We are a precision machine shop that sells press-tool accessories to stamping shops from a catalogue.
Our customers need an electric shaker drive that moves a chute to and fro, so that stampings and scrap travel along it out of the press tool.

1. Volume: 400 a year.
2. Payload: 40 kg of goods, spread evenly on a level chute that weighs 16 kg.
3. Motion: 20 mm stroke at the fast setting, with dry steel goods travelling 7.6 m/min. The customer can slow them to 4.8 m/min at the drive with ordinary hand tools.
4. Supply: our existing control unit. It feeds a three-phase motor at 230 V and 150 W and holds one steady speed; it can't control position. Its cable has an M23 x 1 coupling. It also reads a thermal switch and expects one 12 V pulse per cycle as proof of motion.
5. Space in the tool: 375 mm long including travel, 155 mm wide and 75 mm high, without chute and cable plug.
6. Press bed: four M6 screws at 68 x 244 mm.
7. Chutes: our present ones, with eight M5 screws in two rows 111 mm apart, pitched 107, 59 and 107 mm along each row. They stand on 4.2 mm washers.
8. Mass: 8 kg at most, because one person reaches it into the tool.
9. Surroundings: oil mist and falling chips, IP62, 10 to 60 °C. It runs only inside the press's guard.
10. Life: 10,000 hours at full load. No attention more often than every 1,500 hours, and none that means opening the drive.
11. Cost: EUR 1,200 to make, with no more than EUR 8,000 for special tooling. One fitter assembles each drive.

# The design

## What the chute asks for

Goods and chute weigh (40 + 16) x 9.81 = 550 N. At 420 cycles a minute, 7.6 m/min means 18 mm of travel per cycle, close to the whole stroke, so the goods must slip sharply at one end only.

I allow about 54 m/s² at the sharp reversal, an estimate to be tested. Only the chute and some 2 kg of carriage follow it: 18 x 54 = 970 N. Sliding goods add 0.5 x 40 x 9.81 = 200 N. The design load along the stroke is 1,200 N.

If the goods rub over 40 mm per cycle, they take 200 x 0.04 x 7 = 56 W. Guide friction adds about 16 W. Together that is 1.6 N m at a crank turning at 44 rad/s.

## A one-sided shake from a steady motor

| Option | Result |
|---|---|
| Plain crank, 10 mm throw | 0.01 x 44² = 19 m/s² at both ends; goods slip both ways and hardly travel |
| Linear motor | Could shape any motion, but the control unit can't control position |
| Crank driving a rocker near its toggle | Sharp at one end, soft at the other, at steady speed: chosen |

The crank throw is 13.5 mm and the connecting rod 89.4. The rocker has arms of 40 and 20 at 135°, and a 34 mm push rod drives the carriage. At the sharp reversal, rod and long arm are 20° from folding onto each other. The push rod's lever on the rocker is then 19 mm and the connecting rod's 13.6, so the connecting rod pulls 1,200 x 19 / 13.6 = 1,700 N. Both forces point the same way, and the pivot carries 2,900 N.

## Changing speed without changing the motor

An adjustable throw would put the setting on a turning part inside the case. I move the rocker's pivot instead. It stands 12 mm off the centre of a disc in the roof. Turning the disc by 60° opens the closest fold from 19° to 27° and shortens the stroke to 18.6 mm.

Four M5 screws at 7 N m give 7 / (0.2 x 0.005) = 7 kN each, 28 kN together. The pivot load tries to turn the disc with 2,900 x 6 mm = 17 N m. Friction on two faces holds 2 x 0.1 x 28,000 x 13 mm = 73 N m.

## Getting under 75 mm

A common 150 W motor is 60 mm square. Laid flat, it leaves 15 mm, which plate, running gap, floor and roof use up, and it needs bevel gears to turn an upright crank; stood up, it is too tall. I use a frameless outer-rotor motor, 63 mm across with a 16 mm stack. All drive axes stand upright and the links lie flat.

The magnets sit in a 72 mm flywheel. With 0.00032 kg m² at 220 rad/s it stores 7.7 J, while the carriage borrows about 3 J at each reversal.

| Place | Needs | Has |
|---|---|---|
| Crank torque | 1.6 N m mean | 0.68 x 5 x 0.96 = 3.3 N m rated, 10.5 peak |
| Gear teeth, module 1, 20:100 | at most 1,700 x 13.5 / 50 = 460 N | 460 / (8 x 0.32) = 180 MPa in the pinion |
| Main crank bearing, 21 mm from the rod | 1,700 x (1 + 21 / 19.5) = 3.5 kN | double-row 4202, about 7.5 kN static |
| Tail crank bearing | 1.8 kN | 6202, about 3.75 kN static |

## Guiding 20 mm of travel

Balls in linear bearings would hardly circulate over 20 mm and would wear one spot. Two 16 mm hardened rods run in four oiled bronze bushes instead. At rest each bush carries about 140 N, or 0.55 MPa. The push rod acts 25 mm off the middle; that couple of 30 N m adds 125 N over the 240 mm between bushes. It also acts 33 mm below the plate's top, which adds at least 1,200 x 33 / 240 = 165 N at each end.

The rods are joined by an aluminium yoke. With the housing 60 °C above assembly temperature, a steel yoke would lag behind it by 105 x 11.6e-6 x 60 = 0.07 mm, more than the 0.05 mm of play. The steel top plate hangs on the rod ends through soft buffers, which absorb that difference.

## Pieces for 400 a year

Casting tools for two housing halves would exceed the tooling limit, so both are cut from solid. The only mould is for the buffers, of which each drive takes eight.

| Pieces | Material | Process and what it asks |
|---|---|---|
| Housing halves | aluminium 6061-T6 | milled, anodised; the linkage's pockets have corners of 6.5 mm or more |
| Carriage plate | steel S355, 5 mm | laser-cut, four lugs bent; lugs gauged before drilling |
| Guide rods | hardened shaft steel | turned, notched; threads only in the soft core |
| Connecting rod, rocker, push rod | 42CrMo4 | milled from flat bar; each piece's bores in one set-up |
| Yoke | aluminium 7075-T6 | milled |
| Crankshaft, pinion shaft, adjuster, pins | 16MnCr5 | turned, case-hardened, ground; run-outs at ground shoulders |
| Crank gear | 42CrMo4 | turned, hobbed last |
| Cartridge, flywheel | C45 | turned |
| Clamp plate | 42CrMo4 | turned, hardened to 45 HRC |
| End caps; dome | 7075-T6; acetal | turned |
| Buffers | TPU | injection moulded, tapered neck |
| Backing washers; wiring cover | spring steel; 5052-H32 | laser-cut flat |
| Sensor board | FR4 | etched |

The crank bearings sit in a steel cartridge. Pressed straight into aluminium, a 35 mm ring would lose 35 x 11.6e-6 x 60 = 0.024 mm of fit when warm, and has only 0.020.

Motor parts, bearings, bushes, wipers, O-rings, receptacle, plugs and fasteners are bought.

## Leads and dirt

Nine leads run from the M23 receptacle: three phases, earth, two for the thermal switch and three for a Hall switch. A magnet in the crank gear gives one pulse a turn. No lead goes to a moving part. A sheet cover parts the leads from the gearing.

O-rings seal the housing joint, the receptacle and the dome over the speed setting. A wiper closes each rod opening.

## Building and looking after it

The upper housing lies on its back and takes nearly everything, most of it from above, which suits one fitter: bushes, receptacle, stator, rotor, cover, adjuster, rods, yoke, rocker, then the crank with its cartridge. The gear's teeth pass the rotor's lower bearing by 60 - 51 - 8 = 1 mm, so both motor bearings can be pressed on at the bench. The lower half closes the case. Plate, buffers, caps and dome follow.

Rolling bearings are sealed for life. The teeth get 1 g of grease every 2,000 hours through a nipple in the side.

## Check against the brief

| Target | Verdict |
|---|---|
| 56 kg on the plate | to be tested: without the chute's stiffness the plate sags 5 x 550 x 300³ / (384 x 210,000 x 650) = 1.4 mm of a 2 mm gap |
| 20 mm stroke | met at fast: the yoke's pin runs from 77.8 to 97.8 mm off the housing's middle |
| 7.6 and 4.8 m/min | to be tested |
| Set with hand tools | met: screwdriver, 4 and 5 mm hex keys, torque wrench for the clamp screws' 7 N m |
| Control unit | 150 W, M23 and thermal switch met; pulse open, as the Hall switch itself isn't drawn: it must be added to the sensor board, then tested |
| 375 x 155 x 75 mm | met: 336 x 138 x 68 over both settings |
| Bed and chute screws | hole patterns met: 68 x 244 mm, and two rows 111 mm apart, pitched 107, 59 and 107. Screw length open: the buyer must confirm that the chute's screws end within the 5 mm plate; the housing is only 2 mm below it |
| 8 kg | met: under 7 kg |
| IP62, 10 to 60 °C | to be tested |
| 10,000 h | to be tested; estimate 16,000 h for the shortest-lived needle bearing. Static ratings don't show fatigue life: for 252 million turns, the crank's ball bearings and the gear's flanks must still be worked out |
| 1,500 h without attention | to be tested; greasing planned at 2,000 h |
| Volume, EUR 1,200, tooling EUR 8,000 | not costed; served by solid-cut housings, flat laser parts and one mould; the whole drive and its tooling must be priced before release |
| One fitter | to be tested |

Weak spots, of which the last three stay open:

- Goods climb poorly. I expect half speed at 2 to 3° uphill and a stall at 4 to 5°.
- The carriage closes to 1.9 mm from the housing, so the guard is essential. The buyer has yet to say whether opening it stops the drive.
- A chute without an opening over the dome must come off before the speed can be set. I must ask the buyer whether that will do, or whether the chutes can have one.
- The clamp plate is stressed to about 1,000 MPa and depends on its heat treatment. Its strength at 45 HRC must be set against the peak at the screw holes; if that falls short, the plate must be thicker or the screws' torque lower.

design.py (build123d, millimetres) builds the pieces and their assembly, and ends with product, the parts list, where each made piece names the folder of its shop programs. Its other words: bodies: what moves as one, the first standing still; joins: how the copies of a body hold; joints: a tree, each at 0 in the pose drawn; flexible: thin and springy; stops: copies that meet at the end of a range; loops: pins that close a linkage; couples: gears, screws, belts and cables; cables: drawn only; order: each copy with the way it comes from, and how far; show: about six seconds of the product at work; carries: the load of its use; yearly: how many are made in a year; spec: the ratings, loads, sizes and flows of such a product; drives: what moves each axis; tools: tool points with their payload. Part 1 of 2:

FILE: design.py
"""Electric transporter, 316 x 138 x 68: a shaker drive that carries stampings and scrap out of a press tool.

A motor with a flywheel turns a crank gear. A curved connecting rod swings a two-arm rocker close to its toggle, and a
push rod passes that motion to the carriage: a soft reversal at the far end, a sharp one at the connector end, toward
which the goods slip. At 420 cycles a minute and the fast setting, the stroke is 20 mm and dry steel goods travel
7.6 m/min. Turning the adjuster moves the rocker's pivot away from the toggle: at slow, 18.6 mm and 4.8 m/min.
The carriage closes to 2 mm of the housing, so the drive runs only inside the press's guard.
"""

import math

from build123d import *


def polar(radius, angle, centre=(0, 0)):
    return (centre[0] + radius * math.cos(math.radians(angle)), centre[1] + radius * math.sin(math.radians(angle)))


def heading(a, b):
    return math.degrees(math.atan2(b[1] - a[1], b[0] - a[0]))


def meet(a, from_a, b, from_b, side):
    """The point at these distances from a and b, to the left (1) or right (-1) of the line between them."""
    span = math.dist(a, b)
    corner = math.degrees(math.acos((span**2 + from_a**2 - from_b**2) / (2 * span * from_a)))
    return polar(from_a, heading(a, b) + side * corner, a)


def corners(x, y):
    return [(-x, -y), (x, -y), (x, y), (-x, y)]


# Housing
WIDTH, LENGTH, HEIGHT, SPLIT = 138, 262, 61, 22
LEAD_IN, SEAM = 0.5, 0.2  # chamfers: on outer edges, seats and shaft ends; at the split
FLOOR, CEILING, ROOF = 4, 28, 57
CAVITY_X, CAVITY_Y, CAVITY_R, NOSE_R, POCKET_R = 62, 110, 8, 49.5, 6.5
BED_HOLES = corners(34, 122)
BED_HOLE_D, BED_BORE_D = 6.6, 11  # for ISO 4762 M6 x 40
BED_SEAT = 28
SIDE_SCREWS = [(x, y) for x in (-62.5, 62.5) for y in (-46, 30)]
CASE_SCREWS = corners(60, 121) + SIDE_SCREWS
CASE_HOLE_D, CASE_BORE_D, CASE_SEAT, CASE_BOSS_R, CASE_THREAD = 5.5, 10, 12, 9.5, 11.5
DOWELS = [(-46, -122), (46, 122)]
DOWEL_D, DOWEL_L, DOWEL_CLEAR, DOWEL_DEPTH = 5, 16, 0.03, 9
DOWEL_SLOT_L, DOWEL_SLOT_W = 7, 5.05  # the far dowel only keeps the lower half from turning
SEAL_OFFSET, SEAL_CORD, SEAL_WIDTH, SEAL_DEPTH = 3.5, 2, 2.8, 1.5

# Lubrication. Rolling bearings are sealed and greased for life, the yoke's bush runs dry, the guide bushes are oiled.
# The pivot's needle cup has its one seal below; above, the adjuster's collar closes it.
# The teeth take 5 g of adhesive NLGI 1 gear grease (DIN 51825 KP1K-30), and 1 g through the nipple every 2000 hours.
GREASE_X, GREASE_Z, DUCT_D, RIB_W, RIB_TOP = 38.5, 10, 3, 12, 17
NIPPLE_WELL_D, NIPPLE_WELL_DEPTH, NIPPLE_THREAD = 12, 4, 8

# Carriage
STROKE, OVERALL = 20, 316
OVERRUN = 1.2  # the setting shifts the stroke by this much either way
ROD_X, ROD_Z, ROD_D = 52.5, 47.5, 16
PLATE_TOP, PLATE_T, BEND_R, SHOULDER_Y, SHOULDER_SLANT, SHOULDER_R = 68, 5, 5, 137, 4, 2
WINDOW_W, WINDOW_L, WINDOW_Y, WINDOW_R = 75, 68, 47, 16
CUTOUT_Y, CUTOUT_R, LUG_W, LUG_HOLE_D = 104, 6, 21, 14
PLATE_BREAK = 0.3  # the cut edges are broken by this much, and drawn square
CHUTE_HOLES = corners(55.5, 29.5) + corners(55.5, 136.5)  # M5; the chute stands on the 4.2 mm washers of its screws, clear of the dome
CAP_D, CAP_T, CAP_SINK_D = 24, 3, 11.5
BUFFER_D, BUFFER_T = 25, 2.5
BUFFER_SQUEEZE, RAMP_W, RAMP_H, NECK_L = 0.2, 2.5, 0.7, 2.3
WASHER_D, WASHER_BORE, WASHER_T = 24, 13.2, 1
SPIGOT_D, SPIGOT_PLAY, PILOT_L, STEP_D, ROD_THREAD = 10, 0.05, 3, 13, 12
SKIN_RELIEF_D, SKIN_RELIEF_DEPTH = 7, 3
LUG_OUT = OVERALL / 2 - CAP_T - BUFFER_T
LUG_IN = LUG_OUT - PLATE_T
BEND_Y, BEND_Z = LUG_IN - BEND_R, PLATE_TOP - PLATE_T - BEND_R
ROD_END = LUG_IN - BUFFER_T
SPIGOT_L = 2 * BUFFER_T + PLATE_T + PILOT_L
WIPER_D, WIPER_L, WIPER_FIT, WIPER_SKIN, WIPER_CASE_T = 22, 3, 0.25, 0.4, 0.5  # steel-cased, for an open H8 seat
BUSH_D, BUSH_L, BUSH_FIT, LIP_SQUEEZE, TUNNEL_D = 20, 16, 0.04, 0.3, 17
BUSH_PLAY = 0.05  # as sized with a mandrel after pressing

# Receptacle, M23 x 1 with three power pins, a leading earth pin and five signal pins
SOCKET_Z, SOCKET_D, SOCKET_L, SOCKET_HEX, SOCKET_HEX_T = 36.5, 23, 24, 24, 3
SOCKET_THREAD_D, SOCKET_PITCH, SOCKET_THREAD_L, SOCKET_TAPPED = 20, 1.5, 9, 13
SOCKET_SEAL, SOCKET_GROOVE_W, SOCKET_GROOVE_DEPTH = (20.5, 1), 1.3, 0.8  # O-ring behind the hexagon
INSERT_D, INSERT_BACK, INSERT_FACE, INSERT_KEY_W, INSERT_KEY_DEPTH = 16, -6, 12, 2.5, 1
POWER_PINS, SIGNAL_PINS = [polar(5, 30 + 60 * k) for k in range(3)], [polar(5.5, -30 - 30 * k) for k in range(5)]
POWER_PIN_D, SIGNAL_PIN_D, CONTACT_Z, CONTACT_L, EARTH_LEAD = 2, 1, 4, 16, 2
CONTACT_WELL_GAP, CONTACT_WELL_DEPTH = 0.6, 3  # each pin stands in its own well, which adds 6 mm of creepage

# Bearings: bore, outside, width
MOTOR_BEARING, CRANK_BEARING, TAIL_BEARING, BIG_END_BEARING = (8, 22, 7), (15, 35, 14), (15, 35, 11), (12, 32, 10)
PINION_BEARING = (8, 16, 5)  # small enough for the crank gear's teeth to pass it
WRIST_NEEDLES, LINK_NEEDLES, PIVOT_NEEDLES, YOKE_BUSH = (10, 14, 14), (10, 14, 12), (15, 21, 18), (10, 12, 12)
LINK_CLIP, PIVOT_CLIP, CRANK_CLIP = (11.5, 1.7), (14.3, 2.2), (14.3, 2.2)  # DIN 471: groove, width of the ring
CLIP_T, CLIP_GROOVE_W = 1, 1.1
BORE_CLIP, BORE_CLIP_T, BORE_GROOVE_W = (37, 3.4), 1.5, 1.6  # DIN 472
SEAT_FIT, HOUSING_FIT, DOWEL_FIT, PRESS_FIT, PIN_FIT, GLUE_GAP = 0.008, 0.02, 0.02, 0.03, 0.04, 0.05
END_FLOAT, LINK_FLOAT = 0.1, 0.5
MOTOR_SEAT_D, CRANK_SEAT_D, BIG_END_SEAT_D = (bearing[1] - HOUSING_FIT for bearing in (MOTOR_BEARING, CRANK_BEARING, BIG_END_BEARING))
WRIST_SEAT_D, LINK_SEAT_D, PIVOT_SEAT_D = (cup[1] - PRESS_FIT for cup in (WRIST_NEEDLES, LINK_NEEDLES, PIVOT_NEEDLES))
YOKE_SEAT_D = YOKE_BUSH[1]  # a wrapped bush brings its own oversize
RELIEF_W, RELIEF_DEPTH = 1, 0.2  # at ground shoulders

# Gears and crankshaft
MODULE, PINION_TEETH, GEAR_TEETH, BACKLASH, PRESSURE_ANGLE = 1, 20, 100, 0.05, 20
CRANK, THROW = (-10, -13), 13.5
GEAR_Z, GEAR_T, WEB_T, GEAR_BORE, RIM_D, GEAR_HOLE_D, GEAR_HOLE_ANGLE = 18, 8, 5, 40, 73, 12, 73
CHEEK_D, CHEEK_T, COLLAR_D, PIN_COLLAR_D, PIN_TIP, SWEEP_D, SWEEP_DEPTH = 45, 0.8, 20, 16.5, 2.3, 42, 1
DRIVE_PIN_D, DRIVE_PIN_L, DRIVE_PIN_OUT, DRIVE_PIN_PLAY, GEAR_KEYWAY_R = 3, 8, 1.8, 0.05, 22
MAGNET_R, MAGNET_D, MAGNET_SEAT_D, MAGNET_T = 42.5, 8, 8.1, 5

# Steel cartridge for the crank bearings
FLANGE_D, FLANGE_T, SLEEVE_D, SLEEVE_PLAY, CARTRIDGE_LIP_D, CARTRIDGE_LIP_T = 71, 4, 41, 0.04, 30, 1
CARTRIDGE_SCREW_R, CARTRIDGE_THREAD, TAIL_PLAY, TAIL_ROOM = 28.5, 10, 0.01, 1
CARTRIDGE_SCREW_ANGLES = (40, 193, 255, 320)  # from the motor's side, clear of the motor and of the big end
FLANGE_Z = CEILING - FLANGE_T
MAIN_Z = FLANGE_Z + CARTRIDGE_LIP_T
MAIN_TOP, TAIL_Z = MAIN_Z + CRANK_BEARING[2], ROOF - TAIL_BEARING[2]

# Motor. Its magnets turn outside the stator, in the flywheel: with it the crank stores 8 J, and the carriage borrows 3.
MOTOR = polar(MODULE * (PINION_TEETH + GEAR_TEETH) / 2, -80, CRANK)
STATOR_D, STATOR_BORE, STACK_Z, STACK_L, WINDING_D, WINDING_BORE, WINDING_L = 54, 28, 36, 16, 52, 34, 4
ROTOR_D, ROTOR_BORE, FLYWHEEL_D, FLYWHEEL_Z, FLYWHEEL_WEB, LEDGE_D = 63, 55, 72, 29, 2, 58
HUB_D, HUB_BORE, HUB_TOP, KEY_W, KEY_L, KEY_X, KEY_Z, HUB_KEYWAY_R = 21, 12, 48, 4, 12, 3.5, 37.5, 7.8
PINION_Z, PINION_T, PINION_NECK_D = 17, 10, 10
LOW_BEARING_Z, HIGH_BEARING_Z, WAVE_T, MOTOR_BOSS_D, MOTOR_RELIEF_D = 7, 50, 1.6, 30, 17
WAVE_RADII, WAVE_STRIP = (6, 7.9), 0.2
MOTOR_ROOM_D, TUBE_Z, TUBE_BORE, TUBE_FOOT_D = 73.5, 33.5, 23.5, 32
STATOR_CLIP, STATOR_CLIP_T, STATOR_GROOVE_W = (26.8, 2), 1.2, 1.3
PINION_TOP, STACK_TOP = PINION_Z + PINION_T, STACK_Z + STACK_L
TUBE_D, ROTOR_SEAT_D, HUB_SEAT_D = STATOR_BORE - GLUE_GAP, ROTOR_D + GLUE_GAP, HUB_BORE + PRESS_FIT

# Linkage
CON_ROD_L, LONG_ARM, SHORT_ARM, ARM_ANGLE, PUSH_ROD_L = 89.4, 40, 20, 135, 34
CON_ROD_Z, CON_ROD_T, BIG_EYE_R, EYE_R, LIP_D, BELLY_R, THROAT_R, WAIST_R = 6, 10.7, 20, 9.5, 28, 130, 47, 23
CON_ROD_HOLE = (27, 15)  # the way to one of the cartridge's screws
ROCKER_TOP, ROCKER_HUB_R, EYE_BOSS_D, WRIST_ROOM_D, PUSH_ROD_T, YOKE_T = 28, 14, 18.5, 21, 12, 13
PIN_D, PIN_FLANGE_D, PIN_FLANGE_T = 10, 16, 1
LINK_PIN, WRIST_PIN = (13, 12.5), (10, 15)  # lengths of seat and track
LINK_TRACK_D = PIN_D - 0.01  # g5, which runs in the needle cup and in the wrapped bush alike
ROCKER_HUB_Z = ROCKER_TOP - PIVOT_NEEDLES[2]
WRIST_Z = CON_ROD_Z + WRIST_NEEDLES[2] + LINK_FLOAT + PIN_FLANGE_T
PUSH_ROD_Z = ROCKER_TOP + PIN_FLANGE_T
YOKE_Z = PUSH_ROD_Z + PUSH_ROD_T + LINK_FLOAT + PIN_FLANGE_T
YOKE_PIN = (25, 88.7)  # in the middle of its travel
YOKE_L, YOKE_W, YOKE_CORNER, YOKE_SPAN, YOKE_STEP_X, TAB_Z, NOTCH_Z, NOTCH_PLAY = 118, 18, 2, 76, 44, 38, 45, 0.05
YOKE_HOLE_D = 6.6

# Speed adjuster and its dome
ADJUSTER = (9, 42)
DOME_D, DOME_H, DOME_RIM = 36, 6.5, 1
PIVOT_OFFSET, FAST_ANGLE, SETTING_RANGE = 12, 120, 60
DISC_D, DISC_T, POST_D, POST_COLLAR_D, PIVOT_TIP = 48, 6, 19.5, 19, 3
BUTTRESS_BACK, BUTTRESS_W, BUTTRESS_Z = 12, 14, 29
JOURNAL_D, JOURNAL_PLAY, JOURNAL_TOP, SETTING_HEX, HEX_DEPTH, HEX_PILOT_DEPTH = 23, 0.04, 52, 5, 5, 6.5
CLAMP_D, CLAMP_T, CLAMP_RIM_T, CLAMP_BOSS_D, CLAMP_BORE, CLAMP_HOLE_D, CLAMP_THREAD = 29.5, 5, 3, 24, 6.2, 5.3, 8
CLAMP_SCREWS, CLAMP_FILLET = [polar(7.5, 90 * k) for k in range(4)], 0.5
STOP_R, STOP_L, STOP_SLOT_W, STOP_FLOOR = 19.5, 12, 5.2, 55.5
PAD_Z, PAD_R, WELL_D, WELL_Z, WELL_LEAD_IN, WELL_LEAD_ANGLE = 48.5, 25, 30, 52.5, 1, 30
DOME_BORE, DOME_CEILING, DOME_SPIGOT_L, DOME_PLAY = 24.5, 2, 5, 0.1
DOME_SEAL, DOME_GROOVE_D, DOME_GROOVE_W, DOME_GROOVE_Z = (27, 1.5), 27.5, 2, -2.7
PRY_W, PRY_FROM, PRY_TO, PRY_DEPTH, PRY_R = 10, 16, 25, 2, 2.2  # behind the dome
ARM_POCKET_Y, YOKE_POCKET_Y, ROCKER_POCKET = 46, 67.5, (-30, 43, 17)  # left, right and front walls
LINK_ROOF = PUSH_ROD_Z + PUSH_ROD_T + 1
DISC_Z = PAD_Z - DISC_T

# Wiring and motion sensor. They lie above a cover, which parts them and the motor from the gearing.
CHANNEL_R, CHANNEL_W, CHANNEL_ARC, SOCKET_ARC = 43.5, 9, (-140, -40), (-108, -58)  # round the motor
BAY_Z, BAY_R, SOCKET_SLOT_Z, LEAD_POCKET = 36.5, 3.2, 47, (20, 42, -58, -31)
BAY = [(26, -108.5), (42, -108.5), (60.5, -92), (60.5, -60), (51, -50), (51, -22), (58.5, -14), (58.5, -1), (40, -1), (40, -38), (26, -38)]
MOTOR_PLUG, MOTOR_PLUG_W, MOTOR_PLUG_L, MOTOR_PLUG_T, MOTOR_PLUG_PITCH = (48, -88), 16, 25, 8, 3
BOARD_L, BOARD_W, BOARD_T, BOARD_R, BOARD_Z = 36, 18, 1.6, 2, 34
BOARD_HOLES, BOARD_HOLE_D, M3_THREAD, M4_THREAD = [(-7, -5), (1, -5)], 3.2, 6, 9.5
HALL, HALL_AT, HEADER_AT = polar(MAGNET_R, 24, CRANK), (-14, 0), (12, 4)  # in the housing; on the board
BOARD = (HALL[0] - HALL_AT[0], HALL[1] + HALL_AT[1])
BOARD_SCREWS = [(BOARD[0] + x, BOARD[1] - y) for x, y in BOARD_HOLES]
EARTH, EARTH_ROOM_D, EARTH_ANGLE, LUG_T, EARTH_WASHER_T = polar(45.5, CHANNEL_ARC[0], MOTOR), 13, -33, 0.8, 0.5
COVER_T, COVER_GAP, COVER_HOLE_D, COVER_SHAFT_D, COVER_EAR_R = 1, 0.4, 3.4, 23, 4.5
COVER_FIELDS = [(-48, -30), (18, 16.5)]  # their far left corners
COVER_SCREWS = [(-43, -62), (-43, -92), (55.5, -104.5), (57, -27), (47, 19)]

# The linkage in the middle of its travel, set to fast
PIVOT = polar(PIVOT_OFFSET, FAST_ANGLE, ADJUSTER)
STOP_PIN = polar(STOP_R, FAST_ANGLE + 180 - SETTING_RANGE / 2, ADJUSTER)
SHORT_PIN = meet(PIVOT, SHORT_ARM, YOKE_PIN, PUSH_ROD_L, -1)
ROCKER_ANGLE = heading(PIVOT, SHORT_PIN) + ARM_ANGLE
LONG_PIN = polar(LONG_ARM, ROCKER_ANGLE, PIVOT)
CRANK_PIN = meet(CRANK, THROW, LONG_PIN, CON_ROD_L, -1)
CRANK_ANGLE = heading(CRANK, CRANK_PIN)
CARTRIDGE_ANGLE = heading(CRANK, MOTOR)
CARTRIDGE_SCREWS = [polar(CARTRIDGE_SCREW_R, CARTRIDGE_ANGLE + angle, CRANK) for angle in CARTRIDGE_SCREW_ANGLES]
PINION_ANGLE = heading(MOTOR, CRANK) + 180 / PINION_TEETH + (heading(CRANK, MOTOR) - CRANK_ANGLE) * GEAR_TEETH / PINION_TEETH

PITCH = {3: 0.5, 4: 0.7, 5: 0.8, 6: 1}  # ISO metric coarse
ON_BASE = (Align.CENTER, Align.CENTER, Align.MIN)
NEAR_END = Plane.XZ.offset(LENGTH / 2)
FAR_END = Plane(origin=(0, LENGTH / 2, 0), x_dir=(-1, 0, 0), z_dir=(0, 1, 0))
NIPPLE_SEAT = Plane(origin=(WIDTH / 2 - NIPPLE_WELL_DEPTH, 0, GREASE_Z), x_dir=(0, 1, 0), z_dir=(1, 0, 0))


# Features
def cylinder(d, z0, z1, at=((0, 0),), on=Plane.XY, mode=Mode.ADD):
    """Round bosses between two heights over a plane."""
    with Locations(on.offset(min(z0, z1))), Locations(*at):
        Cylinder(d / 2, abs(z1 - z0), align=ON_BASE, mode=mode)


def bore(d, z0, z1, at=((0, 0),), on=Plane.XY):
    cylinder(d, z0, z1, at, on, Mode.SUBTRACT)


def pilot_depth(size, thread):
    """How deep the tap drill goes for that length of thread."""
    return thread + 3 * PITCH[size]


def tapped(size, z, thread, at=((0, 0),), on=Plane.XY):
    """Blind metric holes from height z; a negative length of thread runs downward."""
    bore(size, z, z + thread, at, on)
    bore(size - PITCH[size], z, z + math.copysign(pilot_depth(size, abs(thread)), thread), at, on)


def groove(root_d, z0, z1, at=(0, 0), reach=2.5):
    """A turned groove in a shaft."""
    with BuildSketch(Plane.XZ.offset(-at[1])) as section:
        with Locations((at[0] + root_d / 2, min(z0, z1))):
            Rectangle(reach, abs(z1 - z0), align=Align.MIN)
    revolve(section.sketch, Axis((*at, 0), (0, 0, 1)), mode=Mode.SUBTRACT)


def relief(d, shoulder, way, at=(0, 0)):
    """The run-out for the grinding wheel beside a shoulder."""
    groove(d - 2 * RELIEF_DEPTH, shoulder, shoulder + way * RELIEF_W, at)


def keyway(width, reach, z0, z1):
    """A broached keyway in a bore, toward +x."""
    with Locations((0, 0, z0)):
        Box(reach, width, z1 - z0, align=(Align.MIN, Align.CENTER, Align.MIN), mode=Mode.SUBTRACT)


def hex_socket(across, z, depth):
    with BuildSketch(Plane.XY.offset(z)) as socket:
        RegularPolygon(across / 2, 6, major_radius=False)
    extrude(socket.sketch, -depth, mode=Mode.SUBTRACT)


def rims(builder, d, height, axis=Axis.Z):
    """The round edges of that diameter at that height."""
    found = builder.edges().filter_by(GeomType.CIRCLE).filter_by(lambda edge: abs(2 * edge.radius - d) < 1e-3)
    return found.filter_by_position(axis, height - 1e-3, height + 1e-3)


def span(x0, x1, y0, y1, radius=0, mode=Mode.ADD):
    """A rectangle between its four sides."""
    with Locations((x0, y0)):
        if radius:
            RectangleRounded(x1 - x0, y1 - y0, radius, align=Align.MIN, mode=mode)
        else:
            Rectangle(x1 - x0, y1 - y0, align=Align.MIN, mode=mode)


def sharp_corners(builder):
    """The vertices of a sketch at which its edges aren't tangent."""
    edges = builder.edges()
    def kinked(vertex):
        ways = [edge % end for edge in edges for end in (0, 1) if (edge @ end - Vector(vertex)).length < 1e-4]
        return len(ways) == 2 and ways[0].cross(ways[1]).length > 1e-3
    return builder.vertices().filter_by(kinked)


def at_height(z, sketch):
    return Plane.XY.offset(z) * sketch


# Outlines
def housing_outline():
    with BuildSketch() as outline:
        Rectangle(WIDTH, LENGTH)
        chamfer(outline.vertices(), LEAD_IN)
    return outline.sketch


def cavity_outline(grow=0):
    """The room inside both halves, which passes inside the side screws and round the motor; grown, the line of the seal."""
    with BuildSketch() as outline:
        RectangleRounded(2 * (CAVITY_X + grow), 2 * (CAVITY_Y + grow), CAVITY_R + grow)
        with Locations(*SIDE_SCREWS):
            Circle(CASE_BOSS_R - grow, mode=Mode.SUBTRACT)
        fillet(sharp_corners(outline), CAVITY_R + grow)
        with Locations(MOTOR):
            Circle(NOSE_R + grow)
        fillet(sharp_corners(outline), CAVITY_R - grow)
    return outline.sketch


def sump_outline():
    """The lower half's floor, round the rib of the grease duct."""
    with BuildSketch() as outline:
        add(cavity_outline())
        with Locations((WIDTH / 2, 0)):
            SlotCenterToCenter(WIDTH - 2 * GREASE_X, RIB_W, mode=Mode.SUBTRACT)
        fillet(sharp_corners(outline), POCKET_R)
    return outline.sketch


def dowel_slot():
    """For the far dowel. It points at the near one, so the dowels' distance is free."""
    with BuildSketch() as outline:
        with Locations(DOWELS[1]):
            SlotOverall(DOWEL_SLOT_L, DOWEL_SLOT_W, rotation=heading(*DOWELS))
    return outline.sketch


def linkage_pocket():
    left, right, front = ROCKER_POCKET
    with BuildSketch() as outline:
        span(-CAVITY_X, CAVITY_X, ARM_POCKET_Y, CAVITY_Y, CAVITY_R)
        span(left, right, front, CAVITY_Y - CAVITY_R, 2 * CAVITY_R)
        fillet(sharp_corners(outline), POCKET_R)
    return outline.sketch


def yoke_pocket():
    """With a bay for each rod. Between the bays the roof stays thick, for the adjuster."""
    with BuildSketch() as outline:
        span(-CAVITY_X, CAVITY_X, ARM_POCKET_Y, CAVITY_Y)
        span(CAVITY_X - 2 * ROD_X, 2 * ROD_X - CAVITY_X, ARM_POCKET_Y, YOKE_POCKET_Y, mode=Mode.SUBTRACT)
        fillet(outline.vertices(), CAVITY_R)
    return outline.sketch


def disc_pocket():
    """Round the adjuster's disc, and open to the yoke's pocket."""
    with BuildSketch() as outline:
        with Locations(ADJUSTER):
            Circle(PAD_R)
            span(-PAD_R / 2, PAD_R / 2, 0, YOKE_POCKET_Y - ADJUSTER[1] + 2 * POCKET_R, POCKET_R)
    return outline.sketch


def cable_channel(arc):
    with BuildSketch() as outline:
        with BuildLine(mode=Mode.PRIVATE) as middle:
            CenterArc(MOTOR, CHANNEL_R, arc[0], arc[1] - arc[0])
        SlotArc(middle.edges()[0], CHANNEL_W)
    return outline.sketch


def bay_pocket():
    """From the earth screw past the receptacle and the motor's plug to the board. A wall keeps the leads off the flywheel."""
    with BuildSketch() as outline:
        Polygon(*BAY, align=None)
        with Locations(MOTOR):
            Circle(CHANNEL_R - CHANNEL_W / 2, mode=Mode.SUBTRACT)
        add(cable_channel(CHANNEL_ARC))
        with Locations(EARTH):
            Circle(EARTH_ROOM_D / 2)
        fillet(sharp_corners(outline), BAY_R)
    return outline.sketch


def lead_pocket():
    with BuildSketch() as outline:
        span(*LEAD_POCKET, POCKET_R)
    return outline.sketch


def pry_pocket():
    with BuildSketch() as outline:
        with Locations(ADJUSTER):
            span(-PRY_W / 2, PRY_W / 2, PRY_FROM, PRY_TO, PRY_R)
    return outline.sketch


def board_pocket():
    with BuildSketch() as outline:
        with Locations(BOARD):
            RectangleRounded(BOARD_L + 2, BOARD_W + 2, 4.5)
    return outline.sketch


def plate_outline(lug_y):
    """The plate from above, with its lugs running out to lug_y."""
    with BuildSketch() as outline:
        side = [(ROD_X + LUG_W / 2, -SHOULDER_Y - SHOULDER_SLANT), (WIDTH / 2, -SHOULDER_Y), (WIDTH / 2, SHOULDER_Y), (ROD_X + LUG_W / 2, SHOULDER_Y + SHOULDER_SLANT)]
        Polygon(*side, *[(-x, -y) for x, y in side], align=None)
        Rectangle(2 * ROD_X + LUG_W, 2 * lug_y)
        fillet(sharp_corners(outline).filter_by(lambda v: abs(v.Y) < BEND_Y - 0.1), SHOULDER_R)
        with Locations((0, CUTOUT_Y + LENGTH / 4), (0, -CUTOUT_Y - LENGTH / 4)):
            RectangleRounded(2 * ROD_X - LUG_W, LENGTH / 2, CUTOUT_R, mode=Mode.SUBTRACT)
        with Locations((0, WINDOW_Y), (0, -WINDOW_Y)):
            RectangleRounded(WINDOW_W, WINDOW_L, WINDOW_R, mode=Mode.SUBTRACT)
    return outline.sketch


def link_outline(length, first_r, second_r, left_r, right_r):
    """Two eyes joined by tangent arcs. A positive radius hollows that side, a negative one rounds it out."""
    first, second = (0, 0), (length, 0)
    with BuildSketch() as outline:
        with BuildLine():
            ends = []
            for radius, side in ((left_r, 1), (right_r, -1)):
                centre = meet(first, abs(radius + first_r), second, abs(radius + second_r), side * math.copysign(1, radius))
                a, b = (polar(abs(radius), heading(centre, eye), centre) for eye in (first, second))
                middle = polar(abs(radius), heading(centre, ((a[0] + b[0]) / 2, (a[1] + b[1]) / 2)), centre)
                ThreePointArc(a, middle, b)
                ends.append((a, b))
            ThreePointArc(ends[0][0], (-first_r, 0), ends[1][0])
            ThreePointArc(ends[0][1], (length + second_r, 0), ends[1][1])
        make_face()
    return outline.sketch


def con_rod_outline():
    return link_outline(CON_ROD_L, BIG_EYE_R, EYE_R, -BELLY_R, THROAT_R)


def push_rod_outline():
    return link_outline(PUSH_ROD_L, EYE_R, EYE_R, WAIST_R, WAIST_R)


def rocker_eyes():
    return [(LONG_ARM, 0), polar(SHORT_ARM, -ARM_ANGLE)]


def rocker_outline(eyes):
    """The hub, with a tapered arm to each of these eyes."""
    with BuildSketch() as outline:
        Circle(ROCKER_HUB_R)
        for eye in eyes:
            way = heading((0, 0), eye)
            flare = math.degrees(math.acos((ROCKER_HUB_R - EYE_R) / math.hypot(*eye)))
            Polygon(polar(ROCKER_HUB_R, way - flare), polar(EYE_R, way - flare, eye), polar(EYE_R, way + flare, eye), polar(ROCKER_HUB_R, way + flare), align=None)
            with Locations(eye):
                Circle(EYE_R)
        if len(eyes) > 1:
            fillet(sharp_corners(outline), ROCKER_HUB_R)
    return outline.sketch


def yoke_outline():
    with BuildSketch() as outline:
        Rectangle(YOKE_L, YOKE_W)
        chamfer(outline.vertices(), YOKE_CORNER)
    return outline.sketch


def cover_outline():
    with BuildSketch() as outline:
        for left, far in COVER_FIELDS:
            span(left, WIDTH / 2, -LENGTH / 2, far)
        add(cavity_outline(-COVER_GAP), mode=Mode.INTERSECT)
        with Locations(COVER_SCREWS[-1]):
            Circle(COVER_EAR_R)
        with Locations(CRANK):
            Circle(FLANGE_D / 2 + COVER_GAP, mode=Mode.SUBTRACT)
        fillet(sharp_corners(outline), COVER_T)
        with Locations(MOTOR):
            Circle(COVER_SHAFT_D / 2, mode=Mode.SUBTRACT)
        with Locations(*COVER_SCREWS):
            Circle(COVER_HOLE_D / 2, mode=Mode.SUBTRACT)
    return outline.sketch


def buttress_outline():
    """The pivot's post, and a buttress that ties it to the clamp on the side where the push rod doesn't pass."""
    with BuildSketch() as outline:
        span(-BUTTRESS_BACK, PIVOT_OFFSET + POST_D / 2, 0, BUTTRESS_W)
        fillet(outline.vertices().group_by(Axis.Y)[-1], POST_D / 2)
        with Locations((PIVOT_OFFSET, 0)):
            Circle(POST_D / 2)
        fillet(outline.vertices().sort_by_distance((0, 0, 0))[0], POCKET_R)
    return outline.sketch


def stop_slot():
    with BuildSketch() as outline:
        with BuildLine(mode=Mode.PRIVATE) as middle:
            CenterArc((0, 0), STOP_R, 180 - SETTING_RANGE / 2, SETTING_RANGE)
        SlotArc(middle.edges()[0], STOP_SLOT_W)
    return outline.sketch


def gear_outline(teeth):
    """Involute spur teeth, the first on the x axis."""
    pitch_r = MODULE * teeth / 2
    base_r, root_r, tip_r = pitch_r * math.cos(math.radians(PRESSURE_ANGLE)), pitch_r - 1.25 * MODULE, pitch_r + MODULE
    def involute(radius):
        angle = math.acos(min(base_r / radius, 1))
        return math.tan(angle) - angle
    def half_tooth(radius):
        return math.degrees((math.pi * MODULE / 2 - BACKLASH) / (2 * pitch_r) + involute(pitch_r) - involute(radius))
    foot_r = max(base_r, root_r)
    with BuildSketch() as outline:
        with BuildLine(mode=Mode.PRIVATE) as tooth:
            for side in (-1, 1):
                ThreePointArc(*(polar(r, side * half_tooth(r)) for r in (foot_r, (foot_r + tip_r) / 2, tip_r)))
                if foot_r > root_r:
                    Line(*(polar(r, side * half_tooth(r)) for r in (root_r, foot_r)))
            CenterArc((0, 0), tip_r, -half_tooth(tip_r), 2 * half_tooth(tip_r))
            CenterArc((0, 0), root_r, half_tooth(root_r), 360 / teeth - 2 * half_tooth(root_r))
        make_face([edge.rotate(Axis.Z, 360 * k / teeth) for k in range(teeth) for edge in tooth.edges()])
    return outline.sketch


def gear_holes():
    return [polar(CARTRIDGE_SCREW_R, GEAR_HOLE_ANGLE + angle) for angle in CARTRIDGE_SCREW_ANGLES]


def flange_holes():
    return [polar(CARTRIDGE_SCREW_R, angle) for angle in CARTRIDGE_SCREW_ANGLES]


def magnet_place():
    return (-MAGNET_R, 0)


# Made pieces. Housings, plate and most pieces of the drive keep the product's heights.
def make_lower_housing():
    with BuildPart() as housing:
        extrude(housing_outline(), SPLIT)
        chamfer(housing.edges().group_by(Axis.Z)[0], LEAD_IN)
        chamfer(housing.edges().group_by(Axis.Z)[-1], SEAM)
        # Cavity, and room for the tip of the crank pin
        extrude(at_height(RIB_TOP, cavity_outline()), SPLIT, mode=Mode.SUBTRACT)
        extrude(at_height(FLOOR, sump_outline()), SPLIT, mode=Mode.SUBTRACT)
        bore(SWEEP_D, FLOOR - SWEEP_DEPTH, FLOOR, [CRANK])
        # Groove for the O-ring
        seal = cavity_outline(SEAL_OFFSET + SEAL_WIDTH / 2) - cavity_outline(SEAL_OFFSET - SEAL_WIDTH / 2)
        extrude(at_height(SPLIT - SEAL_DEPTH, seal), SEAL_DEPTH, mode=Mode.SUBTRACT)
        # H7 seat in which the motor's lower bearing, a 688, floats on a wave washer
        boss_top = LOW_BEARING_Z + PINION_BEARING[2]
        cylinder(MOTOR_BOSS_D, FLOOR, boss_top, [MOTOR])
        bore(PINION_BEARING[1], LOW_BEARING_Z - WAVE_T, boss_top, [MOTOR])
        chamfer(rims(housing, PINION_BEARING[1], boss_top), LEAD_IN)
        # M6 for a sunk grease nipple in the right side, and its duct, which ends under the gear's teeth
        bore(NIPPLE_WELL_D, 0, NIPPLE_WELL_DEPTH, on=NIPPLE_SEAT)
        tapped(6, 0, -NIPPLE_THREAD, on=NIPPLE_SEAT)
        bore(DUCT_D, 0, GREASE_X - NIPPLE_SEAT.origin.X, on=NIPPLE_SEAT)
        bore(DUCT_D, GREASE_Z - DUCT_D, RIB_TOP, [(GREASE_X, 0)])
        # Screws and dowels
        bore(BED_HOLE_D, 0, SPLIT, BED_HOLES)
        bore(CASE_HOLE_D, 0, SPLIT, CASE_SCREWS)
        bore(CASE_BORE_D, 0, CASE_SEAT, CASE_SCREWS)
        bore(DOWEL_D + DOWEL_CLEAR, SPLIT - DOWEL_DEPTH, SPLIT, DOWELS[:1])
        chamfer(rims(housing, DOWEL_D + DOWEL_CLEAR, SPLIT), LEAD_IN)
        extrude(at_height(SPLIT - DOWEL_DEPTH, dowel_slot()), DOWEL_DEPTH, mode=Mode.SUBTRACT)
        chamfer(housing.edges(Select.LAST).group_by(Axis.Z)[-1], LEAD_IN)
    return housing.part


def make_upper_housing():
    with BuildPart() as housing:
        extrude(at_height(SPLIT, housing_outline()), HEIGHT - SPLIT)
        chamfer(housing.edges().group_by(Axis.Z)[0], SEAM)
        chamfer(housing.edges().group_by(Axis.Z)[-1], LEAD_IN)
        # Room for gear, linkage, adjuster and yoke
        for outline, top in ((cavity_outline(), CEILING), (linkage_pocket(), LINK_ROOF), (disc_pocket(), PAD_Z), (yoke_pocket(), ROOF)):
            extrude(at_height(SPLIT, outline), top - SPLIT, mode=Mode.SUBTRACT)
        # Motor room, and in it the tube that carries the stator and the upper 608 bearing
        bore(MOTOR_ROOM_D, CEILING, ROOF, [MOTOR])
        cylinder(TUBE_FOOT_D, STACK_TOP, ROOF, [MOTOR])
        cylinder(TUBE_D, TUBE_Z, STACK_TOP, [MOTOR])
        groove(STATOR_CLIP[0], STACK_Z - STATOR_GROOVE_W, STACK_Z, MOTOR)
        bore(TUBE_BORE, TUBE_Z, HIGH_BEARING_Z, [MOTOR])
        bore(MOTOR_SEAT_D, HIGH_BEARING_Z, ROOF, [MOTOR])
        bore(MOTOR_RELIEF_D, ROOF, ROOF + 1, [MOTOR])
        # Room for the leads and the sensor board
        for outline, top in ((bay_pocket(), BAY_Z), (cable_channel(SOCKET_ARC), SOCKET_SLOT_Z), (lead_pocket(), ROOF), (board_pocket(), BOARD_Z)):
            extrude(at_height(CEILING, outline), top - CEILING, mode=Mode.SUBTRACT)
        # H7 pilot for the cartridge, deep enough for the tail bearing to float
        bore(SLEEVE_D, CEILING, ROOF + TAIL_ROOM, [CRANK])
        # Adjuster's bore and stop pin, the dome's well, and a pocket from which a screwdriver lifts the dome
        bore(JOURNAL_D, PAD_Z, WELL_Z, [ADJUSTER])
        bore(DOWEL_D - DOWEL_FIT, PAD_Z, STOP_FLOOR, [STOP_PIN])
        bore(WELL_D, WELL_Z, HEIGHT, [ADJUSTER])
        with Locations((*ADJUSTER, HEIGHT - WELL_LEAD_IN)):
            Cone(WELL_D / 2, WELL_D / 2 + WELL_LEAD_IN * math.tan(math.radians(WELL_LEAD_ANGLE)), WELL_LEAD_IN, align=ON_BASE, mode=Mode.SUBTRACT)
        extrude(at_height(HEIGHT - PRY_DEPTH, pry_pocket()), PRY_DEPTH, mode=Mode.SUBTRACT)
        # Screws and dowels
        bore(BED_HOLE_D, SPLIT, HEIGHT, BED_HOLES)
        bore(BED_BORE_D, BED_SEAT, HEIGHT, BED_HOLES)
        bore(DOWEL_D - DOWEL_FIT, SPLIT, SPLIT + DOWEL_DEPTH, DOWELS)
        tapped(5, SPLIT, CASE_THREAD, CASE_SCREWS)
        tapped(5, CEILING, CARTRIDGE_THREAD, CARTRIDGE_SCREWS)
        tapped(4, BAY_Z, M4_THREAD, [EARTH])
        tapped(3, CEILING, M3_THREAD, COVER_SCREWS)
        tapped(3, BOARD_Z, M3_THREAD, BOARD_SCREWS)
        # Guide lines, with seats for wipers and bushes
        rods = [(-ROD_X, ROD_Z), (ROD_X, ROD_Z)]
        bore(TUNNEL_D, 0, -LENGTH, rods, NEAR_END)
        for end in (NEAR_END, FAR_END):
            bore(BUSH_D, 0, -WIPER_L - BUSH_L, rods, end)
            bore(WIPER_D, 0, -WIPER_L, rods, end)
        # M20 x 1.5 for the receptacle
        bore(SOCKET_THREAD_D, 0, -SOCKET_TAPPED, [(0, SOCKET_Z)], NEAR_END)
        # Lead-ins
        mouths = [(TUBE_D, TUBE_Z), (MOTOR_SEAT_D, HIGH_BEARING_Z), (SLEEVE_D, CEILING), (JOURNAL_D, PAD_Z), (DOWEL_D - DOWEL_FIT, SPLIT), (DOWEL_D - DOWEL_FIT, PAD_Z)]
        chamfer([edge for d, z in mouths for edge in rims(housing, d, z)], LEAD_IN)
        mouths = [(WIPER_D, LENGTH / 2), (BUSH_D, LENGTH / 2 - WIPER_L)]
        chamfer([edge for d, y in mouths for end in (-1, 1) for edge in rims(housing, d, end * y, Axis.Y)], LEAD_IN)
    return housing.part


def make_carriage_plate():
    with BuildPart() as plate:
        extrude(at_height(PLATE_TOP - PLATE_T, plate_outline(BEND_Y)), PLATE_T)
        for end in (-1, 1):
            # Bends
            with BuildSketch(Plane.XZ.offset(-end * BEND_Y)):
                with Locations(*[(x, PLATE_TOP - PLATE_T / 2) for x in (-ROD_X, ROD_X)]):
                    Rectangle(LUG_W, PLATE_T)
            revolve(axis=Axis((0, end * BEND_Y, BEND_Z), (-end, 0, 0)), revolution_arc=90)
            # Lugs
            with BuildSketch(Plane.XZ.offset(-end * LUG_IN)):
                with Locations((-ROD_X, ROD_Z), (ROD_X, ROD_Z)):
                    Rectangle(LUG_W, BEND_Z - ROD_Z, align=(Align.CENTER, Align.MIN))
                    Circle(LUG_W / 2)
                    Circle(LUG_HOLE_D / 2, mode=Mode.SUBTRACT)
            extrude(amount=PLATE_T, dir=(0, end, 0))
        bore(5, PLATE_TOP - PLATE_T, PLATE_TOP, CHUTE_HOLES)
    return plate.part


def make_guide_rod():
    with BuildPart() as rod:
        cylinder(ROD_D, -ROD_END + WASHER_T, ROD_END - WASHER_T, on=Plane.XZ)
        chamfer(rod.edges().filter_by(GeomType.CIRCLE), LEAD_IN)
        # A step for the backing washer, and the cap's pilot and thread
        cylinder(STEP_D, -ROD_END, ROD_END, on=Plane.XZ)
        for end in (-1, 1):
            bore(SPIGOT_D, end * ROD_END, end * (ROD_END - PILOT_L), on=Plane.XZ)
            tapped(5, end * (ROD_END - PILOT_L), -end * ROD_THREAD, on=Plane.XZ)
            chamfer(rims(rod, SPIGOT_D, -end * ROD_END, Axis.Y), LEAD_IN)
        # Notch and M6 for the yoke. A relief takes the hard skin away, so that the thread lies in the soft core
        with Locations((0, YOKE_PIN[1], NOTCH_Z - ROD_Z)):
            Box(ROD_D, YOKE_W + NOTCH_PLAY, ROD_D, align=(Align.CENTER, Align.CENTER, Align.MAX), mode=Mode.SUBTRACT)
        bore(6, -ROD_D, ROD_D, [(0, YOKE_PIN[1])])
        bore(SKIN_RELIEF_D, ROD_D / 2 - SKIN_RELIEF_DEPTH, ROD_D, [(0, YOKE_PIN[1])])
    return rod.part


def make_end_cap():
    with BuildPart() as cap:
        cylinder(CAP_D, -CAP_T, 0)
        cylinder(SPIGOT_D - SPIGOT_PLAY, -CAP_T - SPIGOT_L, -CAP_T)
        chamfer(rims(cap, CAP_D, 0) + rims(cap, SPIGOT_D - SPIGOT_PLAY, -CAP_T - SPIGOT_L), LEAD_IN)
        CounterSinkHole(CASE_HOLE_D / 2, CAP_SINK_D / 2, counter_sink_angle=90)
    return cap.part


def make_buffer():
    """Drawn free: it is squeezed by BUFFER_SQUEEZE."""
    top = BUFFER_T + BUFFER_SQUEEZE
    with BuildPart() as buffer:
        cylinder(BUFFER_D, 0, top - RAMP_H)
        fillet(rims(buffer, BUFFER_D, 0), 1)
        # A ramp, on which it rides over the backing washer as the plate comes down
        with Locations((0, 0, top - RAMP_H)):
            Cone(BUFFER_D / 2, BUFFER_D / 2 - RAMP_W, RAMP_H, align=ON_BASE)
        with BuildSketch():
            Circle(LUG_HOLE_D / 2)
        extrude(amount=-NECK_L, taper=2)
        bore(SPIGOT_D, -NECK_L, top)
    return buffer.part


def make_backing_washer():
    with BuildPart() as washer:
        cylinder(WASHER_D, 0, WASHER_T)
        bore(WASHER_BORE, 0, WASHER_T)
    return washer.part


def make_dome():
    with BuildPart() as dome:
        with BuildSketch(Plane.XZ):
            with BuildLine():
                crown = ThreePointArc((-DOME_D / 2, DOME_RIM), (0, DOME_H), (DOME_D / 2, DOME_RIM))
                Polyline(crown @ 1, (DOME_D / 2, 0), (-DOME_D / 2, 0), crown @ 0)
            make_face()
            split(bisect_by=Plane.YZ)
        revolve(axis=Axis.Z)
        chamfer(rims(dome, DOME_D, 0), LEAD_IN)  # for a blade to lift it
        # Spigot, which only its O-ring holds, and room for the clamp screws
        cylinder(WELL_D - DOME_PLAY, -DOME_SPIGOT_L, 0)
        chamfer(rims(dome, WELL_D - DOME_PLAY, -DOME_SPIGOT_L), LEAD_IN)
        groove(DOME_GROOVE_D, DOME_GROOVE_Z - DOME_GROOVE_W / 2, DOME_GROOVE_Z + DOME_GROOVE_W / 2)
        bore(DOME_BORE, -DOME_SPIGOT_L, DOME_CEILING)
    return dome.part


def make_crank_gear():
    with BuildPart() as gear:
        # A rim round the cartridge's flange, and holes through which that flange's screws go in
        extrude(at_height(GEAR_Z, gear_outline(GEAR_TEETH)), GEAR_T)
        bore(RIM_D, GEAR_Z + WEB_T, GEAR_Z + GEAR_T)
        bore(GEAR_HOLE_D, GEAR_Z, GEAR_Z + GEAR_T, gear_holes())
        bore(MAGNET_SEAT_D, GEAR_Z + GEAR_T - MAGNET_T, GEAR_Z + GEAR_T, [magnet_place()])
        # Bore, with a keyway for the drive pin
        bore(GEAR_BORE, GEAR_Z, GEAR_Z + GEAR_T)
        chamfer(rims(gear, GEAR_BORE, GEAR_Z), LEAD_IN)
        keyway(DRIVE_PIN_D + DRIVE_PIN_PLAY, GEAR_KEYWAY_R, GEAR_Z, GEAR_Z + GEAR_T)
    return gear.part


def make_crankshaft():
    shaft_d, seat_d, pin_d, pin = CRANK_BEARING[0] + SEAT_FIT, GEAR_BORE + PIN_FIT, BIG_END_BEARING[0] + SEAT_FIT, (THROW, 0)
    pin_top = CON_ROD_Z + BIG_END_BEARING[2]
    with BuildPart() as crank:
        # Cheek and press seat for the gear, with the drive pin's hole
        cylinder(CHEEK_D, GEAR_Z - CHEEK_T, GEAR_Z)
        cylinder(seat_d, GEAR_Z, GEAR_Z + WEB_T)
        chamfer(rims(crank, seat_d, GEAR_Z + WEB_T), LEAD_IN)
        relief(GEAR_BORE, GEAR_Z, 1)
        bore(DRIVE_PIN_D + DRIVE_PIN_PLAY, -GEAR_BORE / 2 - DRIVE_PIN_OUT + DRIVE_PIN_L, -seat_d, [(0, GEAR_Z + WEB_T / 2)], Plane.YZ)
        # Shaft, k6 for a 4202 and a 6202, with a circlip beside each
        cylinder(COLLAR_D, GEAR_Z + WEB_T, MAIN_Z)
        cylinder(shaft_d, MAIN_Z, ROOF)
        chamfer(rims(crank, shaft_d, ROOF), LEAD_IN)
        relief(CRANK_BEARING[0], MAIN_Z, 1)
        groove(CRANK_CLIP[0], MAIN_TOP, MAIN_TOP + CLIP_GROOVE_W)
        groove(CRANK_CLIP[0], TAIL_Z, TAIL_Z - CLIP_GROOVE_W)
        # Crank pin, k6 for a 6201
        cylinder(PIN_COLLAR_D, pin_top, GEAR_Z - CHEEK_T, [pin])
        cylinder(pin_d, CON_ROD_Z - PIN_TIP, pin_top, [pin])
        chamfer(rims(crank, pin_d, CON_ROD_Z - PIN_TIP), LEAD_IN)
        relief(BIG_END_BEARING[0], pin_top, -1, pin)
        groove(LINK_CLIP[0], CON_ROD_Z, CON_ROD_Z - CLIP_GROOVE_W, pin)
    return crank.part


def make_bearing_cartridge():
    """Steel, so that the fits hold when warm; its flange carries the crank's load into the housing."""
    sleeve_d, tail_d = SLEEVE_D - SLEEVE_PLAY, TAIL_BEARING[1] + TAIL_PLAY
    with BuildPart() as cartridge:
        cylinder(FLANGE_D, FLANGE_Z, CEILING)
        cylinder(sleeve_d, CEILING, ROOF)
        # N6 for the 4202, between a lip and a circlip; H6 for the floating 6202
        bore(CARTRIDGE_LIP_D, FLANGE_Z, MAIN_Z)
        bore(CRANK_SEAT_D, MAIN_Z, MAIN_TOP)
        bore(BORE_CLIP[0], MAIN_TOP, MAIN_TOP + BORE_GROOVE_W)
        bore(tail_d, MAIN_TOP, ROOF)
        chamfer(rims(cartridge, sleeve_d, ROOF) + rims(cartridge, tail_d, ROOF), LEAD_IN)
        with Locations(*[Plane(origin=(*at, FLANGE_Z), z_dir=(0, 0, -1)) for at in flange_holes()]):
            CounterSinkHole(CASE_HOLE_D / 2, CAP_SINK_D / 2, FLANGE_T, 90)
    return cartridge.part


def make_pinion_shaft():
    journal_d = MOTOR_BEARING[0] + SEAT_FIT
    low_shoulder, top = LOW_BEARING_Z + PINION_BEARING[2], HIGH_BEARING_Z + MOTOR_BEARING[2]
    with BuildPart() as shaft:
        cylinder(journal_d, LOW_BEARING_Z, top)  # k6 seats for a 688 below and a 608 above
        cylinder(PINION_NECK_D, low_shoulder, PINION_Z)  # bears on the 688's inner ring only
        extrude(at_height(PINION_Z, gear_outline(PINION_TEETH)), PINION_T)
        cylinder(HUB_SEAT_D, PINION_TOP, HIGH_BEARING_Z)
        chamfer(rims(shaft, journal_d, LOW_BEARING_Z) + rims(shaft, journal_d, top) + rims(shaft, HUB_SEAT_D, HIGH_BEARING_Z), LEAD_IN)
        relief(PINION_BEARING[0], low_shoulder, -1)
        relief(MOTOR_BEARING[0], HIGH_BEARING_Z, 1)
        relief(HUB_BORE, PINION_TOP, 1)
        # Keyway, DIN 6885
        with BuildSketch(Plane.YZ.offset(KEY_X)):
            with Locations((0, KEY_Z)):
                SlotOverall(KEY_L, KEY_W, rotation=90)
        extrude(amount=KEY_W, mode=Mode.SUBTRACT)
    return shaft.part


def make_flywheel():
    """A bell that carries the motor's magnet ring on a ledge."""
    with BuildPart() as flywheel:
        cylinder(FLYWHEEL_D, FLYWHEEL_Z, STACK_TOP)
        bore(ROTOR_SEAT_D, STACK_Z, STACK_TOP)
        bore(LEDGE_D, FLYWHEEL_Z + FLYWHEEL_WEB, STACK_Z)
        cylinder(HUB_D, PINION_TOP, HUB_TOP)
        bore(HUB_BORE, PINION_TOP, HUB_TOP)
        chamfer(rims(flywheel, FLYWHEEL_D, STACK_TOP) + rims(flywheel, ROTOR_SEAT_D, STACK_TOP) + rims(flywheel, HUB_BORE, PINION_TOP), LEAD_IN)
        keyway(KEY_W, HUB_KEYWAY_R, PINION_TOP, HUB_TOP)
    return flywheel.part

def make_adjuster():
    pin, shoulder, journal_d = (PIVOT_OFFSET, 0), ROCKER_TOP + END_FLOAT, JOURNAL_D - JOURNAL_PLAY
    with BuildPart() as adjuster:
        cylinder(DISC_D, DISC_Z, PAD_Z)
        extrude(at_height(DISC_Z, stop_slot()), DISC_T, dir=(0, 0, 1), mode=Mode.SUBTRACT)
        # The rocker's pivot, a ground track for an HK1518. At 3 kN it leans by 0.1 degree.
        extrude(at_height(BUTTRESS_Z, buttress_outline()), DISC_Z - BUTTRESS_Z, dir=(0, 0, 1))
        cylinder(POST_COLLAR_D, shoulder, BUTTRESS_Z, [pin])
        cylinder(PIVOT_NEEDLES[0], ROCKER_HUB_Z - PIVOT_TIP, shoulder, [pin])
        relief(PIVOT_NEEDLES[0], shoulder, -1, pin)
        groove(PIVOT_CLIP[0], ROCKER_HUB_Z, ROCKER_HUB_Z - CLIP_GROOVE_W, pin)
        # Journal, with the clamp's threads and a socket for a 5 mm hex key
        cylinder(journal_d, PAD_Z, JOURNAL_TOP)
        chamfer(rims(adjuster, DISC_D, PAD_Z) + rims(adjuster, journal_d, JOURNAL_TOP) + rims(adjuster, PIVOT_NEEDLES[0], ROCKER_HUB_Z - PIVOT_TIP), LEAD_IN)
        tapped(5, JOURNAL_TOP, -CLAMP_THREAD, CLAMP_SCREWS)
        hex_socket(SETTING_HEX, JOURNAL_TOP, HEX_DEPTH)
        bore(SETTING_HEX, JOURNAL_TOP - HEX_PILOT_DEPTH, JOURNAL_TOP)
    return adjuster.part


def make_clamp_plate():
    """Its rim presses the housing onto the adjuster's disc; the hex key passes through its middle."""
    with BuildPart() as plate:
        cylinder(CLAMP_D, 0, CLAMP_RIM_T)
        cylinder(CLAMP_BOSS_D, CLAMP_RIM_T, CLAMP_T)
        fillet(rims(plate, CLAMP_BOSS_D, CLAMP_RIM_T), CLAMP_FILLET)
        chamfer(rims(plate, CLAMP_D, 0), LEAD_IN)
        bore(CLAMP_BORE, 0, CLAMP_T)
        bore(CLAMP_HOLE_D, 0, CLAMP_T, CLAMP_SCREWS)
    return plate.part


def make_connecting_rod():
    small_end = [(CON_ROD_L, 0)]
    with BuildPart() as rod:
        extrude(con_rod_outline(), CON_ROD_T, dir=(0, 0, 1))
        cylinder(EYE_BOSS_D, CON_ROD_T, WRIST_NEEDLES[2], small_end)
        bore(BIG_END_SEAT_D, 0, BIG_END_BEARING[2])  # N7 for a 6201
        bore(LIP_D, 0, CON_ROD_T)
        bore(GEAR_HOLE_D, 0, CON_ROD_T, [CON_ROD_HOLE])
        bore(WRIST_SEAT_D, 0, WRIST_NEEDLES[2], small_end)  # R7 for an HK1014
        chamfer(rims(rod, BIG_END_SEAT_D, 0) + rims(rod, WRIST_SEAT_D, 0), LEAD_IN)
    return rod.part


def make_rocker():
    long_eye, short_eye = rocker_eyes()
    top = WRIST_Z + WRIST_PIN[0]
    with BuildPart() as rocker:
        # The long arm passes over the connecting rod, and its eye stands higher still, over the small end
        extrude(at_height(GEAR_Z, rocker_outline([long_eye, short_eye])), ROCKER_TOP - GEAR_Z, dir=(0, 0, 1))
        extrude(at_height(ROCKER_HUB_Z, rocker_outline([short_eye])), GEAR_Z - ROCKER_HUB_Z, dir=(0, 0, 1))
        cylinder(EYE_BOSS_D, ROCKER_TOP, top, [long_eye])
        bore(WRIST_ROOM_D, GEAR_Z, WRIST_Z, [long_eye])
        bore(PIVOT_SEAT_D, ROCKER_HUB_Z, ROCKER_TOP)  # R7 for an HK1518
        bore(PIN_D, ROCKER_HUB_Z, top, [long_eye, short_eye])
        chamfer(rims(rocker, PIVOT_SEAT_D, ROCKER_TOP) + rims(rocker, PIN_D, ROCKER_TOP) + rims(rocker, PIN_D, WRIST_Z), LEAD_IN)
    return rocker.part


def make_push_rod():
    """It lies between the flanges of its two pins. At the yoke it swings too little for needles, and has a plain bush."""
    with BuildPart() as rod:
        extrude(push_rod_outline(), PUSH_ROD_T, dir=(0, 0, 1))
        bore(LINK_SEAT_D, 0, PUSH_ROD_T)  # R7 for an HK1012
        bore(YOKE_SEAT_D, 0, PUSH_ROD_T, [(PUSH_ROD_L, 0)])  # H7 for an ISO 3547 bush
        chamfer(rims(rod, LINK_SEAT_D, PUSH_ROD_T) + rims(rod, YOKE_SEAT_D, PUSH_ROD_T), LEAD_IN)
    return rod.part


def flanged_pin(seat_l, track_l, track_d):
    """A press seat, a flange and a ground track."""
    tip = PIN_FLANGE_T + track_l
    with BuildPart() as pin:
        cylinder(PIN_D + PIN_FIT, -seat_l, 0)
        cylinder(PIN_FLANGE_D, 0, PIN_FLANGE_T)
        cylinder(track_d, PIN_FLANGE_T, tip)
        chamfer(rims(pin, PIN_D + PIN_FIT, -seat_l) + rims(pin, track_d, tip), LEAD_IN)
        relief(PIN_D, 0, -1)
        relief(PIN_D, PIN_FLANGE_T, 1)
    return pin.part


def make_link_pin():
    return flanged_pin(*LINK_PIN, LINK_TRACK_D)


def make_wrist_pin():
    return flanged_pin(*WRIST_PIN, PIN_D)


def make_yoke():
    """Aluminium, so that it spreads the rods as much as the warm housing spreads their bushes."""
    top = YOKE_Z + YOKE_T
    with BuildPart() as yoke:
        extrude(at_height(TAB_Z, yoke_outline()), top - TAB_Z)
        # Room for the push rod below, and a tab at each end that lies in a rod's notch
        with BuildSketch(Plane.XZ):
            span(-YOKE_SPAN / 2, YOKE_SPAN / 2, TAB_Z, YOKE_Z)
            span(-YOKE_L / 2, -YOKE_STEP_X, NOTCH_Z, top)
            span(YOKE_STEP_X, YOKE_L / 2, NOTCH_Z, top)
        extrude(amount=YOKE_W, both=True, mode=Mode.SUBTRACT)
        bore(YOKE_HOLE_D, TAB_Z, top, [(-ROD_X, 0), (ROD_X, 0)])
        bore(PIN_D, TAB_Z, top, [(YOKE_PIN[0], 0)])
        chamfer(rims(yoke, PIN_D, YOKE_Z), LEAD_IN)
    return yoke.part


def make_wiring_cover():
    with BuildPart() as cover:
        extrude(cover_outline(), COVER_T, dir=(0, 0, 1))
    return cover.part


def make_sensor_board():
    with BuildPart() as board:
        with BuildSketch():
            RectangleRounded(BOARD_L, BOARD_W, BOARD_R)
        extrude(amount=BOARD_T)
        bore(BOARD_HOLE_D, 0, BOARD_T, BOARD_HOLES)
    return board.part


# Bought pieces
def make_ring(inside, outside, width, outer_chamfer=0.0, inner_chamfer=0.0):
    with BuildPart() as ring:
        cylinder(outside, 0, width)
        bore(inside, 0, width)
        for d, size in ((outside, outer_chamfer), (inside, inner_chamfer)):
            if size:
                chamfer(rims(ring, d, 0) + rims(ring, d, width), size)
    return ring.part


def make_bearing_rings(inside, outside, width):
    # Balls, cage and seals are drawn as one bead on the outer ring, which runs in the inner ring's groove
    land, ball = inside + 0.32 * (outside - inside), 0.28 * (outside - inside)
    with BuildPart() as inner:
        add(make_ring(inside, land, width, inner_chamfer=0.3))
        with Locations((0, 0, width / 2)):
            Torus((inside + outside) / 4, ball / 2 + 0.03, mode=Mode.SUBTRACT)
    with BuildPart() as outer:
        add(make_ring(land + 0.6, outside, width, 0.3))
        with Locations((0, 0, width / 2)):
            Torus((inside + outside) / 4, ball / 2)
    return inner.part, outer.part


def make_needle_cup(inside, outside, width):
    return make_ring(inside + 0.03, outside, width, 0.4)


def make_o_ring(inside, cord):
    with BuildPart() as ring:
        Torus((inside + cord) / 2, cord / 2)
    return ring.part


def make_housing_seal():
    line = cavity_outline(SEAL_OFFSET).wire()
    with BuildPart() as seal:
        with BuildSketch(Plane(line @ 0, z_dir=line % 0)):
            Circle(SEAL_CORD / 2)
        sweep(path=line)
    return seal.part


def make_wiper_case():
    case_d = WIPER_D + WIPER_FIT - 2 * WIPER_SKIN
    with BuildPart() as case:
        cylinder(case_d, 0, WIPER_L - WIPER_SKIN)
        bore(case_d - 2 * WIPER_CASE_T, 0, WIPER_L - WIPER_SKIN - WIPER_CASE_T)
        bore(ROD_D + 2.5, 0, WIPER_L)
    return case.part


def make_wiper():
    """Drawn free: the rod spreads both lips, and the seat squeezes the rubber skin onto the steel case."""
    with BuildPart() as wiper:
        with BuildSketch(Plane.XZ):
            lip, back = ROD_D / 2 - LIP_SQUEEZE, (WIPER_D + WIPER_FIT) / 2
            Polygon((lip, 0), (back - 0.2, 0), (back, 0.3), (back, WIPER_L), (lip, WIPER_L), (ROD_D / 2 + 0.5, WIPER_L / 2), align=None)
        revolve(axis=Axis.Z)
        add(make_wiper_case(), mode=Mode.SUBTRACT)
    return wiper.part


def make_wave_washer():
    """Three waves in 0.2 strip, drawn 0.2 into the bearing that it presses."""
    swing = (WAVE_T + 0.2 - WAVE_STRIP) / 2
    with BuildPart() as washer:
        for turn in range(0, 360, 60):
            edges = [Edge.make_spline([(*polar(r, a), swing * (1 + math.cos(math.radians(3 * a)))) for a in range(turn, turn + 61, 10)]) for r in WAVE_RADII]
            add(Solid.extrude(Face.make_surface_from_curves(*edges), (0, 0, WAVE_STRIP)))
    return washer.part


def make_shank(d, length):
    with BuildPart() as shank:
        cylinder(d, -length, 0)
        chamfer(rims(shank, d, -length), 0.1 * d)
    return shank.part


def make_cap_screw(d, length, head_d, key):
    with BuildPart() as screw:
        add(make_shank(d, length))
        cylinder(head_d, 0, d)
        chamfer(rims(screw, head_d, d), 0.08 * d)
        hex_socket(key, d, 0.55 * d)
    return screw.part


def make_countersunk_screw(d, length, head_d, key):
    with BuildPart() as screw:
        add(make_shank(d, length))
        Cone(d / 2, head_d / 2, (head_d - d) / 2, align=(Align.CENTER, Align.CENTER, Align.MAX))
        hex_socket(key, 0, 0.44 * d)
    return screw.part


def make_button_screw(d, length, head_d, key, flange_d=0):
    height = 0.55 * d
    with BuildPart() as screw:
        add(make_shank(d, length))
        with BuildSketch(Plane.XZ):
            with BuildLine():
                rim = Polyline((0.4 * d, height), (0, height), (0, 0), (head_d / 2, 0), (head_d / 2, 0.08 * d))
                RadiusArc(rim @ 1, rim @ 0, -1.05 * d)
            make_face()
        revolve(axis=Axis.Z)
        if flange_d:
            cylinder(flange_d, 0, 0.2 * d)
        hex_socket(key, height, 0.33 * d)
    return screw.part


def make_hexagon(across, height):
    """A hexagon with turned corners."""
    with BuildPart() as hexagon:
        cylinder(across * 1.16, 0, height)
        chamfer(hexagon.edges().filter_by(GeomType.CIRCLE), min(0.06 * across, height / 3))
        with BuildSketch():
            RegularPolygon(across / 2, 6, major_radius=False)
        extrude(amount=height, mode=Mode.INTERSECT)
    return hexagon.part
